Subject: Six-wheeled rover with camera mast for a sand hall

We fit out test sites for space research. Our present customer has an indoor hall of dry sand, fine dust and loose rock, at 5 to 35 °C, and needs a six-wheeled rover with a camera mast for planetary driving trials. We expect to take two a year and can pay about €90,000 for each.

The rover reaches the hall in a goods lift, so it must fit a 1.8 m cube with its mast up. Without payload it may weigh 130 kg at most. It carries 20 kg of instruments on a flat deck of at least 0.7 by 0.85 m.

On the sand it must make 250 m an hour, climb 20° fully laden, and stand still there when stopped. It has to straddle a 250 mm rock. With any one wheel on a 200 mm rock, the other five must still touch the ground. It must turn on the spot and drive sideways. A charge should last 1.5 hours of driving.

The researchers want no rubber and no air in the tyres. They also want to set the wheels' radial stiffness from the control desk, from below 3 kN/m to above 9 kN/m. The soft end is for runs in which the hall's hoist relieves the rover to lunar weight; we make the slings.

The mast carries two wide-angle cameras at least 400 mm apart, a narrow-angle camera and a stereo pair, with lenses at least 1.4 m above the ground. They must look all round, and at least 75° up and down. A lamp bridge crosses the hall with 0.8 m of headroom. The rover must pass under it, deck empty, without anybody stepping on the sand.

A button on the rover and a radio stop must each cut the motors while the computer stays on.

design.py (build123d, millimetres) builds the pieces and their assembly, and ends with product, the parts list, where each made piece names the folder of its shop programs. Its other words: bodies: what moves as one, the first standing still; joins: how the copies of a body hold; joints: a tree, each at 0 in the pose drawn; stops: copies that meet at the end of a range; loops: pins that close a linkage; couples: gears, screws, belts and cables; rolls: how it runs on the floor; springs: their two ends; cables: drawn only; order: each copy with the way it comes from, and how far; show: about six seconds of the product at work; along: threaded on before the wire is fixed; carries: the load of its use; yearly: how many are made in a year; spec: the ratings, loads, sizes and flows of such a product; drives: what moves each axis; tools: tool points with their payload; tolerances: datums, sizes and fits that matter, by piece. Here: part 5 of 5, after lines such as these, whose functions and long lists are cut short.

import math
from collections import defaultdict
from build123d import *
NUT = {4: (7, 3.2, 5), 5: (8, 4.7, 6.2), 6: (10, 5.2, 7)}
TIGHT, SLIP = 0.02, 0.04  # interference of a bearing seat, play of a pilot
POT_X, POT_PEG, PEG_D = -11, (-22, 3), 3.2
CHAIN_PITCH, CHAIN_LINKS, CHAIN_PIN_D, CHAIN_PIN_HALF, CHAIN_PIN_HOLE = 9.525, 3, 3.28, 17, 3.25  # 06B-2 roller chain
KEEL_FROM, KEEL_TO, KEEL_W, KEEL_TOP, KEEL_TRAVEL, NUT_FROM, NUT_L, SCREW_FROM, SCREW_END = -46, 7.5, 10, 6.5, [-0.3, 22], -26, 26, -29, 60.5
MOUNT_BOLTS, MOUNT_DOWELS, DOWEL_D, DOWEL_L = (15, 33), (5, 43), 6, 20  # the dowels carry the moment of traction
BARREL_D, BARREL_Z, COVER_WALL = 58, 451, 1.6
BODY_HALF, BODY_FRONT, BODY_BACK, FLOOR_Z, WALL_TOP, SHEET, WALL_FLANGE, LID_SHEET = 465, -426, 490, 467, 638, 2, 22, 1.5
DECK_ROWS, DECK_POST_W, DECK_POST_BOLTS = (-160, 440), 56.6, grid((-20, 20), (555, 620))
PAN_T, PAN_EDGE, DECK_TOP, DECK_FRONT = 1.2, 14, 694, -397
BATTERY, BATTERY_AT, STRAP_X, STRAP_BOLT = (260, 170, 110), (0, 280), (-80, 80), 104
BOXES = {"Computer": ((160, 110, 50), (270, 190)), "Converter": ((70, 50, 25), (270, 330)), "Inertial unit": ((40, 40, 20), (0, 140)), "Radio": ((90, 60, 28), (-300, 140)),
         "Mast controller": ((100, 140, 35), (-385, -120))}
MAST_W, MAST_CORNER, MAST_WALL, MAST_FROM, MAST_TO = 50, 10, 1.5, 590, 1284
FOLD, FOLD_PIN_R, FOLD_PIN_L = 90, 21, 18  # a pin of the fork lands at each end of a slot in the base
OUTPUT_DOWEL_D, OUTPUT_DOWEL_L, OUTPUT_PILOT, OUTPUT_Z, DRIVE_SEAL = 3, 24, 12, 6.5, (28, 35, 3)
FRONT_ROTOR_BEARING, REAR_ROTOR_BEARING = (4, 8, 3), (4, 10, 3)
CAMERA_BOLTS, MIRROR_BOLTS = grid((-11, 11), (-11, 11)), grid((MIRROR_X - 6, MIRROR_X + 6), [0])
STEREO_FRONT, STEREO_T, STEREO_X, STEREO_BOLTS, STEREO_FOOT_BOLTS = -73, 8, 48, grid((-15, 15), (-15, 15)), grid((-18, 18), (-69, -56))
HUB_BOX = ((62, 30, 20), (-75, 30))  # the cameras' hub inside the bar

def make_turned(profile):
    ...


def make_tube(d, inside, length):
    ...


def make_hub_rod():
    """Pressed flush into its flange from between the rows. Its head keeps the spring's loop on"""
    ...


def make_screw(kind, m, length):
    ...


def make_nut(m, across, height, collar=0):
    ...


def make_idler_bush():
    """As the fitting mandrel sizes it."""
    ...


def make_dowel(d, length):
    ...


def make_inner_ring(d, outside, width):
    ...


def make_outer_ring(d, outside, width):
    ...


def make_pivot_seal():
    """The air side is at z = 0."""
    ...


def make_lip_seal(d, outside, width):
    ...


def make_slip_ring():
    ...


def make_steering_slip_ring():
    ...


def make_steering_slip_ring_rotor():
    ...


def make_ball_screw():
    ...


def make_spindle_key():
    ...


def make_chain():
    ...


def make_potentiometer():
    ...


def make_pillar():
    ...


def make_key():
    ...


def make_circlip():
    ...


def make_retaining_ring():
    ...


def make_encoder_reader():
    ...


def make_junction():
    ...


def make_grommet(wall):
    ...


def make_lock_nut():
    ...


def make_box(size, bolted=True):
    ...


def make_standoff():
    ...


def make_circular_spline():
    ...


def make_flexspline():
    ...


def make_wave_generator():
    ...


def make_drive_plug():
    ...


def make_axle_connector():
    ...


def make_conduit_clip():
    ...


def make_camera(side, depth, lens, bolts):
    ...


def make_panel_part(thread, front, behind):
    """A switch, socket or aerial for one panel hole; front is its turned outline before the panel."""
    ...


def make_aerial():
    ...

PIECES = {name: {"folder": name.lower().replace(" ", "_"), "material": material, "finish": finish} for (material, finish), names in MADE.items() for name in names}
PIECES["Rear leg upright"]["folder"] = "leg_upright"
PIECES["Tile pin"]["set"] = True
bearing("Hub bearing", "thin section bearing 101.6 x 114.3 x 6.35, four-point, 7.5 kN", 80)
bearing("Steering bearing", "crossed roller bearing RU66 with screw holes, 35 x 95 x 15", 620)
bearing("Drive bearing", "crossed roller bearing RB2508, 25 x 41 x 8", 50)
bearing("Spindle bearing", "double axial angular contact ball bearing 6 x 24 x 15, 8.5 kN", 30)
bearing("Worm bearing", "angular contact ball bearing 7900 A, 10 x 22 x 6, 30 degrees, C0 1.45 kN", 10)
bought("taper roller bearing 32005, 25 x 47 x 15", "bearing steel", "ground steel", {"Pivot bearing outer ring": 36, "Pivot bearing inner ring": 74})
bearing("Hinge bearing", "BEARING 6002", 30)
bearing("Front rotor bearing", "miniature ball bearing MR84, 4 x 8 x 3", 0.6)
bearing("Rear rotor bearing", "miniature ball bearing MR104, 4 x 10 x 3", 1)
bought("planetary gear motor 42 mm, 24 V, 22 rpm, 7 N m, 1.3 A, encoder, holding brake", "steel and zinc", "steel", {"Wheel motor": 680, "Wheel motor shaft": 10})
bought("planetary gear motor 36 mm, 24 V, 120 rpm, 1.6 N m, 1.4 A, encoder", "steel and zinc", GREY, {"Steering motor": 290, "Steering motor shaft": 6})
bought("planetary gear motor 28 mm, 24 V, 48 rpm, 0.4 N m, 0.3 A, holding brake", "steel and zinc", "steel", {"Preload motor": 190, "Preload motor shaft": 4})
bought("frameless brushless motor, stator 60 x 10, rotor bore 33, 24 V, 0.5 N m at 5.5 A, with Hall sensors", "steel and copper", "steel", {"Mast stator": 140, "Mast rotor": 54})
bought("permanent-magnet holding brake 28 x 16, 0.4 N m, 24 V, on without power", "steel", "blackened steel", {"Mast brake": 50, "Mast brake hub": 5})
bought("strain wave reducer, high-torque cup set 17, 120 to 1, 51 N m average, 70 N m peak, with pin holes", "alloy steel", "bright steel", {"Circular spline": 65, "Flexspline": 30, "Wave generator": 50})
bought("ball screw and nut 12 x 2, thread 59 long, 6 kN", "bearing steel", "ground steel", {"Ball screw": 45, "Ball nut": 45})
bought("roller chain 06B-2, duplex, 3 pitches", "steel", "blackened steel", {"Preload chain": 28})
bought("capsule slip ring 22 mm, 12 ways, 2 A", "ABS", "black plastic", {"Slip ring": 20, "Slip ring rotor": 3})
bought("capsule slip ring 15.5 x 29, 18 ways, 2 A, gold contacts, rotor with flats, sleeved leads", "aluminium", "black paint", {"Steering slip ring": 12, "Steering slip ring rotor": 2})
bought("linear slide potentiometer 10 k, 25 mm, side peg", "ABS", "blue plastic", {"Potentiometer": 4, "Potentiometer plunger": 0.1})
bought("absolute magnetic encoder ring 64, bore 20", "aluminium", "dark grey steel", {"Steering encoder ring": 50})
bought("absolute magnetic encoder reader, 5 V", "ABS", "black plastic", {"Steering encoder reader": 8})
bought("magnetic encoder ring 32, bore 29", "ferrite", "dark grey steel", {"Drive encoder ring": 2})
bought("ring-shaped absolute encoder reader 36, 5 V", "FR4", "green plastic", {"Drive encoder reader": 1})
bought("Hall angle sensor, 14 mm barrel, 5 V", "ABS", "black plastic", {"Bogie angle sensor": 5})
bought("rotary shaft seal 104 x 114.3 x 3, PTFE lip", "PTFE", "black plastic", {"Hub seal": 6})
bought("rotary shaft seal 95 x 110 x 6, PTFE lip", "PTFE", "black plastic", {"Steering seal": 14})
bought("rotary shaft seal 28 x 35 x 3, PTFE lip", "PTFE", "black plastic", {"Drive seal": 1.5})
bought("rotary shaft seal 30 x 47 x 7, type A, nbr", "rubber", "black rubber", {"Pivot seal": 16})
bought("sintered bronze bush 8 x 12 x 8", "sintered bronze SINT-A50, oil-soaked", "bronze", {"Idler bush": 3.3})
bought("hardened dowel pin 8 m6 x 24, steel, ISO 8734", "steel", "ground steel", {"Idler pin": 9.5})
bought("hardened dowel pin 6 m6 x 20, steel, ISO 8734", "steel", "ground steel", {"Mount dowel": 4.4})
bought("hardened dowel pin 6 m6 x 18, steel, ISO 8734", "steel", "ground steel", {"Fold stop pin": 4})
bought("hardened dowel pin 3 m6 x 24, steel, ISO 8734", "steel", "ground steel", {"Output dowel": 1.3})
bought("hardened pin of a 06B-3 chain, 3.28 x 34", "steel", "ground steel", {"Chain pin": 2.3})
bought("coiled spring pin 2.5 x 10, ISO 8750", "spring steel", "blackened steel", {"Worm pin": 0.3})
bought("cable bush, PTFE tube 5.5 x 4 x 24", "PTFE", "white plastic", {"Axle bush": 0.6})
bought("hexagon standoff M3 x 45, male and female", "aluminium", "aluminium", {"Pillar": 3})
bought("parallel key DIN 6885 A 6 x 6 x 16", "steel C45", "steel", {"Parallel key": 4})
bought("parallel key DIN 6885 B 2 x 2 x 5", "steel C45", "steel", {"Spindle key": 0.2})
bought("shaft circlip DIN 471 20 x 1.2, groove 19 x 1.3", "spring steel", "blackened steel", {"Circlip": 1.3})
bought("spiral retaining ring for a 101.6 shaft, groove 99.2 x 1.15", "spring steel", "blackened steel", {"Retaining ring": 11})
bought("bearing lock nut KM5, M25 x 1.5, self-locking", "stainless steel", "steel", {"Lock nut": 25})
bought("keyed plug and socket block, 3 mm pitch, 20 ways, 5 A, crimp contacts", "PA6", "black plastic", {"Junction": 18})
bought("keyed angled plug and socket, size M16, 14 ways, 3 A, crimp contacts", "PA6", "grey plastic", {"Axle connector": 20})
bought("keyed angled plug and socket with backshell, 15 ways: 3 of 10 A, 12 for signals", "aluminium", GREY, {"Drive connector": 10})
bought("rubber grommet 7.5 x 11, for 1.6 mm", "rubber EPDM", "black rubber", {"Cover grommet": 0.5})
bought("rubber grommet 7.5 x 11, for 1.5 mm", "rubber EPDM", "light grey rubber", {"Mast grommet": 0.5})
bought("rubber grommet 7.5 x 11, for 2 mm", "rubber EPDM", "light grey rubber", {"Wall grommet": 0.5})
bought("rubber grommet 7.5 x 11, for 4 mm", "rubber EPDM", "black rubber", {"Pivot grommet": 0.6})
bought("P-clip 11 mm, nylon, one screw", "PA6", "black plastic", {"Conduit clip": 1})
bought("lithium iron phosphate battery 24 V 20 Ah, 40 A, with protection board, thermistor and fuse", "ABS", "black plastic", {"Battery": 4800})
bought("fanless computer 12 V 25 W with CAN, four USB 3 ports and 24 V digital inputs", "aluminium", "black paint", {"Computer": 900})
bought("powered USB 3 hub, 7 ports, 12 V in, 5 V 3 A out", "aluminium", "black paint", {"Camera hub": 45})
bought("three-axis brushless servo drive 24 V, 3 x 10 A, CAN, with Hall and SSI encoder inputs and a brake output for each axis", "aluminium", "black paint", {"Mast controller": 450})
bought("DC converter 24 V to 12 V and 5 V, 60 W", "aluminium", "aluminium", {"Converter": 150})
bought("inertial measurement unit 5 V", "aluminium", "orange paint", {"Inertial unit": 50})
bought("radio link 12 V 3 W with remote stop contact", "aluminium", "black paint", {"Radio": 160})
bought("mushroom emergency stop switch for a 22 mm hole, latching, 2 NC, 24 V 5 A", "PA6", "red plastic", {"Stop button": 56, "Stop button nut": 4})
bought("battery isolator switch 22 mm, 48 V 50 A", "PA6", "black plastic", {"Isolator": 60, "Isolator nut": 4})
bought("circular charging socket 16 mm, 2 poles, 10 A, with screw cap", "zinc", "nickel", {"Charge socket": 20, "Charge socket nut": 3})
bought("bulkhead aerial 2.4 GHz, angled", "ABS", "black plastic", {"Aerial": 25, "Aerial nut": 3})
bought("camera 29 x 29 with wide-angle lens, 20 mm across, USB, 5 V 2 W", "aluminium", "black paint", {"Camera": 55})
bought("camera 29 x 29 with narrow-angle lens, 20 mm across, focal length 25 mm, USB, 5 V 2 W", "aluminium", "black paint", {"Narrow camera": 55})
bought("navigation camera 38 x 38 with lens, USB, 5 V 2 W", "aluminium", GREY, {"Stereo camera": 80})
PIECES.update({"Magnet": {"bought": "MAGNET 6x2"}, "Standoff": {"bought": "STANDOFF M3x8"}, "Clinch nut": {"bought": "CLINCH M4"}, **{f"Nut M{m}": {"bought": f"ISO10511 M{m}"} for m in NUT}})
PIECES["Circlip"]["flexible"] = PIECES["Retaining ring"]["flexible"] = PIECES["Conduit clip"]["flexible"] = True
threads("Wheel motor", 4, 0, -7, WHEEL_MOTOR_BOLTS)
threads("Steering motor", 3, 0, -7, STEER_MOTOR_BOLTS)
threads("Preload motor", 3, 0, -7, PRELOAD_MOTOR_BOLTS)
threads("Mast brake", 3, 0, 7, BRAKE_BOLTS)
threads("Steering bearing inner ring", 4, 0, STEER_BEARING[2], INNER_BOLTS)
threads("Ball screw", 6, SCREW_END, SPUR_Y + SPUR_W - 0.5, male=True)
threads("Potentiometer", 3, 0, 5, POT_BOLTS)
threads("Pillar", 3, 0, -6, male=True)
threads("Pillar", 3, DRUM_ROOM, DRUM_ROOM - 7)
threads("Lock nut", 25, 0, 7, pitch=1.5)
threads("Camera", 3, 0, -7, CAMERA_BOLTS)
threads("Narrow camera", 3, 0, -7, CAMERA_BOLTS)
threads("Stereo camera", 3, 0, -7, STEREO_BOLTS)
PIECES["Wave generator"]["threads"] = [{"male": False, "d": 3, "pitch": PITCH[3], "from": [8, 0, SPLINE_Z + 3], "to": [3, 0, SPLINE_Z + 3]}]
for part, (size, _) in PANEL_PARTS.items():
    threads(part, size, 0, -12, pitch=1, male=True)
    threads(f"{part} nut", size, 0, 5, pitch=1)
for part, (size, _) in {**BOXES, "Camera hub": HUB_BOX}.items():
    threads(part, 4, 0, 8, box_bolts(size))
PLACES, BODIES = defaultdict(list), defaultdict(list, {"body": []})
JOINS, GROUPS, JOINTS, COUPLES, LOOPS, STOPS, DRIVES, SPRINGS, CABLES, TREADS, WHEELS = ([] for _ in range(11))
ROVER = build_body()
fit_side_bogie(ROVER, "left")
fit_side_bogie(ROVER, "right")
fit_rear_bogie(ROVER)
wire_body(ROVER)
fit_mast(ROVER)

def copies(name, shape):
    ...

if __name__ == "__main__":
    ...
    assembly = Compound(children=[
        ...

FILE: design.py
        *copies("Front rotor bearing outer ring", make_outer_ring(*FRONT_ROTOR_BEARING)),  # Front rotor bearing outer ring
        *copies("Front rotor bearing inner ring", make_inner_ring(*FRONT_ROTOR_BEARING)),  # Front rotor bearing inner ring
        *copies("Rear rotor bearing outer ring", make_outer_ring(*REAR_ROTOR_BEARING)),  # Rear rotor bearing outer ring
        *copies("Rear rotor bearing inner ring", make_inner_ring(*REAR_ROTOR_BEARING)),  # Rear rotor bearing inner ring
        *copies("Drive seal", make_lip_seal(*DRIVE_SEAL)),  # Drive seal
        *copies("Mast grommet", make_grommet(MAST_WALL)),  # Mast grommet
        *copies("Circular spline", make_circular_spline()),  # Circular spline
        *copies("Flexspline", make_flexspline()),  # Flexspline
        *copies("Wave generator", make_wave_generator()),  # Wave generator
        *copies("Ball screw", make_ball_screw()),  # Ball screw
        *copies("Ball nut", make_tube(21, 12.2, NUT_L)),  # Ball nut
        *copies("Preload chain", make_chain()),  # Preload chain
        *copies("Slip ring", make_slip_ring()),  # Slip ring
        *copies("Slip ring rotor", make_dowel(8, 17)),  # Slip ring rotor
        *copies("Steering slip ring", make_steering_slip_ring()),  # Steering slip ring
        *copies("Steering slip ring rotor", make_steering_slip_ring_rotor()),  # Steering slip ring rotor
        *copies("Potentiometer", make_potentiometer()),  # Potentiometer
        *copies("Potentiometer plunger", make_dowel(PEG_D - 2 * SLIP, 11)),  # Potentiometer plunger
        *copies("Steering encoder ring", make_turned([(20, 0), (64, 0), (64, 6), (60, 6), (60, 3), (28, 3), (28, 8), (20, 8)])),  # Steering encoder ring
        *copies("Steering encoder reader", make_encoder_reader()),  # Steering encoder reader
        *copies("Drive encoder ring", make_tube(32, 29.1, 3)),  # Drive encoder ring
        *copies("Drive encoder reader", make_tube(35.9, 33, 3)),  # Drive encoder reader
        *copies("Bogie angle sensor", make_dowel(13.9, 12)),  # Bogie angle sensor
        *copies("Hub seal", make_lip_seal(104, 114.3, 3)),  # Hub seal
        *copies("Steering seal", make_lip_seal(95, 110, 6)),  # Steering seal
        *copies("Pivot seal", make_pivot_seal()),  # Pivot seal
        *copies("Hub rod", make_hub_rod()),  # Hub rod
        *copies("Idler pin", make_dowel(8.01, 24)),  # Idler pin
        *copies("Idler bush", make_idler_bush()),  # Idler bush
        *copies("Mount dowel", make_dowel(DOWEL_D, DOWEL_L)),  # Mount dowel
        *copies("Fold stop pin", make_dowel(DOWEL_D, FOLD_PIN_L)),  # Fold stop pin
        *copies("Output dowel", make_dowel(OUTPUT_DOWEL_D, OUTPUT_DOWEL_L)),  # Output dowel
        *copies("Chain pin", make_dowel(CHAIN_PIN_D, 2 * CHAIN_PIN_HALF)),  # Chain pin
        *copies("Worm pin", make_tube(2.54, 1.4, 10)),  # Worm pin
        *copies("Axle bush", make_tube(5.54, 4, 24)),  # Axle bush
        *copies("Pillar", make_pillar()),  # Pillar
        *copies("Parallel key", make_key()),  # Parallel key
        *copies("Spindle key", make_spindle_key()),  # Spindle key
        *copies("Circlip", make_circlip()),  # Circlip
        *copies("Retaining ring", make_retaining_ring()),  # Retaining ring
        *copies("Lock nut", make_lock_nut()),  # Lock nut
        *copies("Junction", make_junction()),  # Junction
        *copies("Axle connector", make_axle_connector()),  # Axle connector
        *copies("Drive connector", make_drive_plug()),  # Drive connector
        *copies("Cover grommet", make_grommet(COVER_WALL)),  # Cover grommet
        *copies("Wall grommet", make_grommet(SHEET)),  # Wall grommet
        *copies("Pivot grommet", make_grommet(2 * SHEET)),  # Pivot grommet
        *copies("Conduit clip", make_conduit_clip()),  # Conduit clip
        *copies("Battery", make_box(BATTERY, bolted=False)),  # Battery
        *copies("Computer", make_box(BOXES["Computer"][0])),  # Computer
        *copies("Converter", make_box(BOXES["Converter"][0])),  # Converter
        *copies("Inertial unit", make_box(BOXES["Inertial unit"][0])),  # Inertial unit
        *copies("Radio", make_box(BOXES["Radio"][0])),  # Radio
        *copies("Mast controller", make_box(BOXES["Mast controller"][0])),  # Mast controller
        *copies("Camera hub", make_box(HUB_BOX[0])),  # Camera hub
        *copies("Stop button", make_panel_part(22, [(29.5, 0), (29.5, 11), (20, 11), (20, 20), (40, 20), (40, 39, 6), (0, 39)], 47)),  # Stop button
        *copies("Stop button nut", make_nut(22, 27, 5)),  # Stop button nut
        *copies("Isolator", make_panel_part(22, [(30, 0), (30, 8), (24, 8), (24, 24, 3), (0, 24)], 40)),  # Isolator
        *copies("Isolator nut", make_nut(22, 27, 5)),  # Isolator nut
        *copies("Charge socket", make_panel_part(16, [(19, 0), (19, 2), (16, 2), (16, 3), (19, 3), (19, 11, 1), (0, 11)], 18)),  # Charge socket
        *copies("Charge socket nut", make_nut(16, 19, 5)),  # Charge socket nut
        *copies("Aerial", make_aerial()),  # Aerial
        *copies("Aerial nut", make_nut(16, 19, 5)),  # Aerial nut
        *copies("Camera", make_camera(29, 28, [(20, 0), (20, 8), (18, 8), (18, 11), (20, 11), (20, 16), (13, 16), (11, 14), (0, 15)], CAMERA_BOLTS)),  # Camera
        *copies("Narrow camera", make_camera(29, 28, [(20, 0), (20, 14), (18, 14), (18, 17), (20, 17), (20, 22), (15, 22), (13, 20), (0, 21)], CAMERA_BOLTS)),  # Narrow camera
        *copies("Stereo camera", make_camera(38, 30, [(30, 0), (30, 13), (25, 13), (25, 18), (16, 18), (16, 28), (19, 28), (19, 36), (17, 36), (17, 35), (0, 35)], STEREO_BOLTS)),  # Stereo camera
        *copies("Magnet", make_dowel(6, 2)),  # Magnet
        *copies("Standoff", make_standoff()),  # Standoff
        *copies("Clinch nut", make_turned([(4, -0.9), (5.4, -0.9), (5.4, 0), (7.9, 0), (7.9, 2), (4, 2)])),  # Clinch nut
        *copies("Nut M4", make_nut(4, *NUT[4])),  # Nut M4
        *copies("Nut M5", make_nut(5, *NUT[5])),  # Nut M5
        *copies("Nut M6", make_nut(6, *NUT[6])),  # Nut M6
        *copies("Button screw M4x12", make_screw("Button", 4, 12)),  # Button screw M4x12
        *copies("Cap screw M5x12", make_screw("Cap", 5, 12)),  # Cap screw M5x12
        *copies("Cap screw M6x20", make_screw("Cap", 6, 20)),  # Cap screw M6x20
        *copies("Cap screw M6x25", make_screw("Cap", 6, 25)),  # Cap screw M6x25
        *copies("Cap screw M4x20", make_screw("Cap", 4, 20)),  # Cap screw M4x20
        *copies("Cap screw M3x12", make_screw("Cap", 3, 12)),  # Cap screw M3x12
        *copies("Cap screw M4x16", make_screw("Cap", 4, 16)),  # Cap screw M4x16
        *copies("Cap screw M3x8", make_screw("Cap", 3, 8)),  # Cap screw M3x8
        *copies("Tapping screw 2.9x16", make_screw("Tapping", 2.9, 16)),  # Tapping screw 2.9x16
        *copies("Cap screw M4x12", make_screw("Cap", 4, 12)),  # Cap screw M4x12
        *copies("Cap screw M4x10", make_screw("Cap", 4, 10)),  # Cap screw M4x10
        *copies("Countersunk screw M4x12", make_screw("Countersunk", 4, 12)),  # Countersunk screw M4x12
        *copies("Cap screw M4x25", make_screw("Cap", 4, 25)),  # Cap screw M4x25
        *copies("Cap screw M4x45", make_screw("Cap", 4, 45)),  # Cap screw M4x45
        *copies("Countersunk screw M3x10", make_screw("Countersunk", 3, 10)),  # Countersunk screw M3x10
        *copies("Countersunk screw M5x12", make_screw("Countersunk", 5, 12)),  # Countersunk screw M5x12
        *copies("Countersunk screw M5x16", make_screw("Countersunk", 5, 16)),  # Countersunk screw M5x16
        *copies("Button screw M3x8", make_screw("Button", 3, 8)),  # Button screw M3x8
        *copies("Countersunk screw M3x8", make_screw("Countersunk", 3, 8)),  # Countersunk screw M3x8
        *copies("Button screw M5x12", make_screw("Button", 5, 12)),  # Button screw M5x12
        *copies("Button screw M6x50", make_screw("Button", 6, 50)),  # Button screw M6x50
        *copies("Button screw M5x16", make_screw("Button", 5, 16)),  # Button screw M5x16
        *copies("Cap screw M6x55", make_screw("Cap", 6, 55)),  # Cap screw M6x55
        *copies("Cap screw M6x60", make_screw("Cap", 6, 60)),  # Cap screw M6x60
        *copies("Cap screw M5x60", make_screw("Cap", 5, 60)),  # Cap screw M5x60
        *copies("Button screw M3x6", make_screw("Button", 3, 6)),  # Button screw M3x6
        *copies("Button screw M4x10", make_screw("Button", 4, 10)),  # Button screw M4x10
        *copies("Button screw M4x8", make_screw("Button", 4, 8)),  # Button screw M4x8
        *copies("Set screw M3x5", make_screw("Set", 3, 5)),  # Set screw M3x5
        *copies("Cap screw M3x40", make_screw("Cap", 3, 40)),  # Cap screw M3x40
        *copies("Countersunk screw M3x16", make_screw("Countersunk", 3, 16)),  # Countersunk screw M3x16
        *copies("Set screw M3x8", make_screw("Set", 3, 8)),  # Set screw M3x8
        *copies("Countersunk screw M4x20", make_screw("Countersunk", 4, 20)),  # Countersunk screw M4x20
        *copies("Cap screw M3x10", make_screw("Cap", 3, 10)),  # Cap screw M3x10
        *copies("Countersunk screw M3x12", make_screw("Countersunk", 3, 12)),  # Countersunk screw M3x12
        *copies("Tapping screw 2.9x6.5", make_screw("Tapping", 2.9, 6.5)),  # Tapping screw 2.9x6.5
    ])

STEERING = [joint["name"] for joint in JOINTS if joint["name"].startswith("steer")]
product = {
    "name": "Six-wheeled three-bogie rover with camera mast",
    "yearly": 2,
    "pieces": PIECES,
    "bodies": dict(BODIES),
    "joins": JOINS,
    "tolerances": {"together": [["Output hub", link] for link in ("Mast fork", "Tilt link", "Head bracket")]},  # each hub's dowel holes are reamed in line with its link's, and the two stay a pair
    "joints": JOINTS,
    "stops": STOPS,
    "loops": LOOPS,
    "couples": COUPLES,
    "springs": SPRINGS,
    "drives": DRIVES,
    "rolls": {"along": [0, -1, 0], "wheels": TREADS},
    "tools": [{"on": "Front deck-1", "at": [0, DECK_ROWS[0], DECK_TOP], "payload_kg": 20}],
    "carries": [{"on": ["Front deck-1", "Rear deck-1"], "newtons": 200}],
    # Rails: battery 24 V, 40 A, fused inside -> isolator -> power board. Each branch has its own fuse there.
    #   Motors 24 V, 29 A with every drive at its limit: two relays in series, whose coils run through the stop button and the radio's stop contact. The first charges
    #   the capacitors through a thermistor, the second closes a moment later, and the computer reads both contacts. Then a 20 A fuse for each of two chains
    #   of 23 A plugs: the left corners take 13 A, the right corners and the mast controller 16 A.
    #   Logic: 4 A fuse -> converter -> 12 V 4 A (computer, radio, camera hub) and 5 V 1 A (inertial unit).
    #   Charging: capped socket -> 10 A fuse -> isolator -> battery, so the socket is dead with the isolator off.
    # Each corner has one driver board in the body: three bridges, whose trimmers limit the wheel motor to 2 A, steering to 1.6 A and preload to 0.33 A;
    #   fused outputs that lift the wheel and preload brakes, which are on without power; 3.3 V inputs for the wheel motor's encoder and the potentiometer, 5 V ones for
    #   both steering encoders and a bogie angle sensor. One 7 mm cable reaches the junction in the steering cover; from there a six-way ribbon goes to the steering motor,
    #   and a standing 5 mm lead down the stay to the steering slip ring, where each pole of the wheel motor has three rings. Its other lead turns with the leg and runs to
    #   the axle connector, for the wheel motor and the wheel's slip ring; neither lead twists. Crimped contacts go into their plugs after the leads are threaded.
    # The mast controller serves hinge, pan and tilt: one 5.5 mm cable each for phases, Hall sensors, absolute encoder and brake.
    # The five cameras plug into the hub in the bar; one 6 mm cable, USB 3 and 12 V, runs from it through the conduit to the computer.
    "cables": CABLES,
    "order": GROUPS + ROVER.steps,
    "show": [
        {"move": {"roll": 540, "pan": 90, "tilt": 25}, "seconds": 1.5},
        {"move": {**dict.fromkeys(STEERING, 60), "pan": -90, "tilt": -25}, "seconds": 1.5},
        {"move": {**dict.fromkeys(STEERING, -35), "pan": 0, "tilt": 0}, "seconds": 1.2},
        {"move": {**dict.fromkeys(STEERING, 0), "mast hinge": -60, "tilt": -60}, "seconds": 1.3},
        {"move": {"mast hinge": 0, "tilt": 0, "roll": 0}, "seconds": 1.5}],
    "spec": {"grams": 105000, "volts": 24, "size": [1548, 1595, 1635]},
}
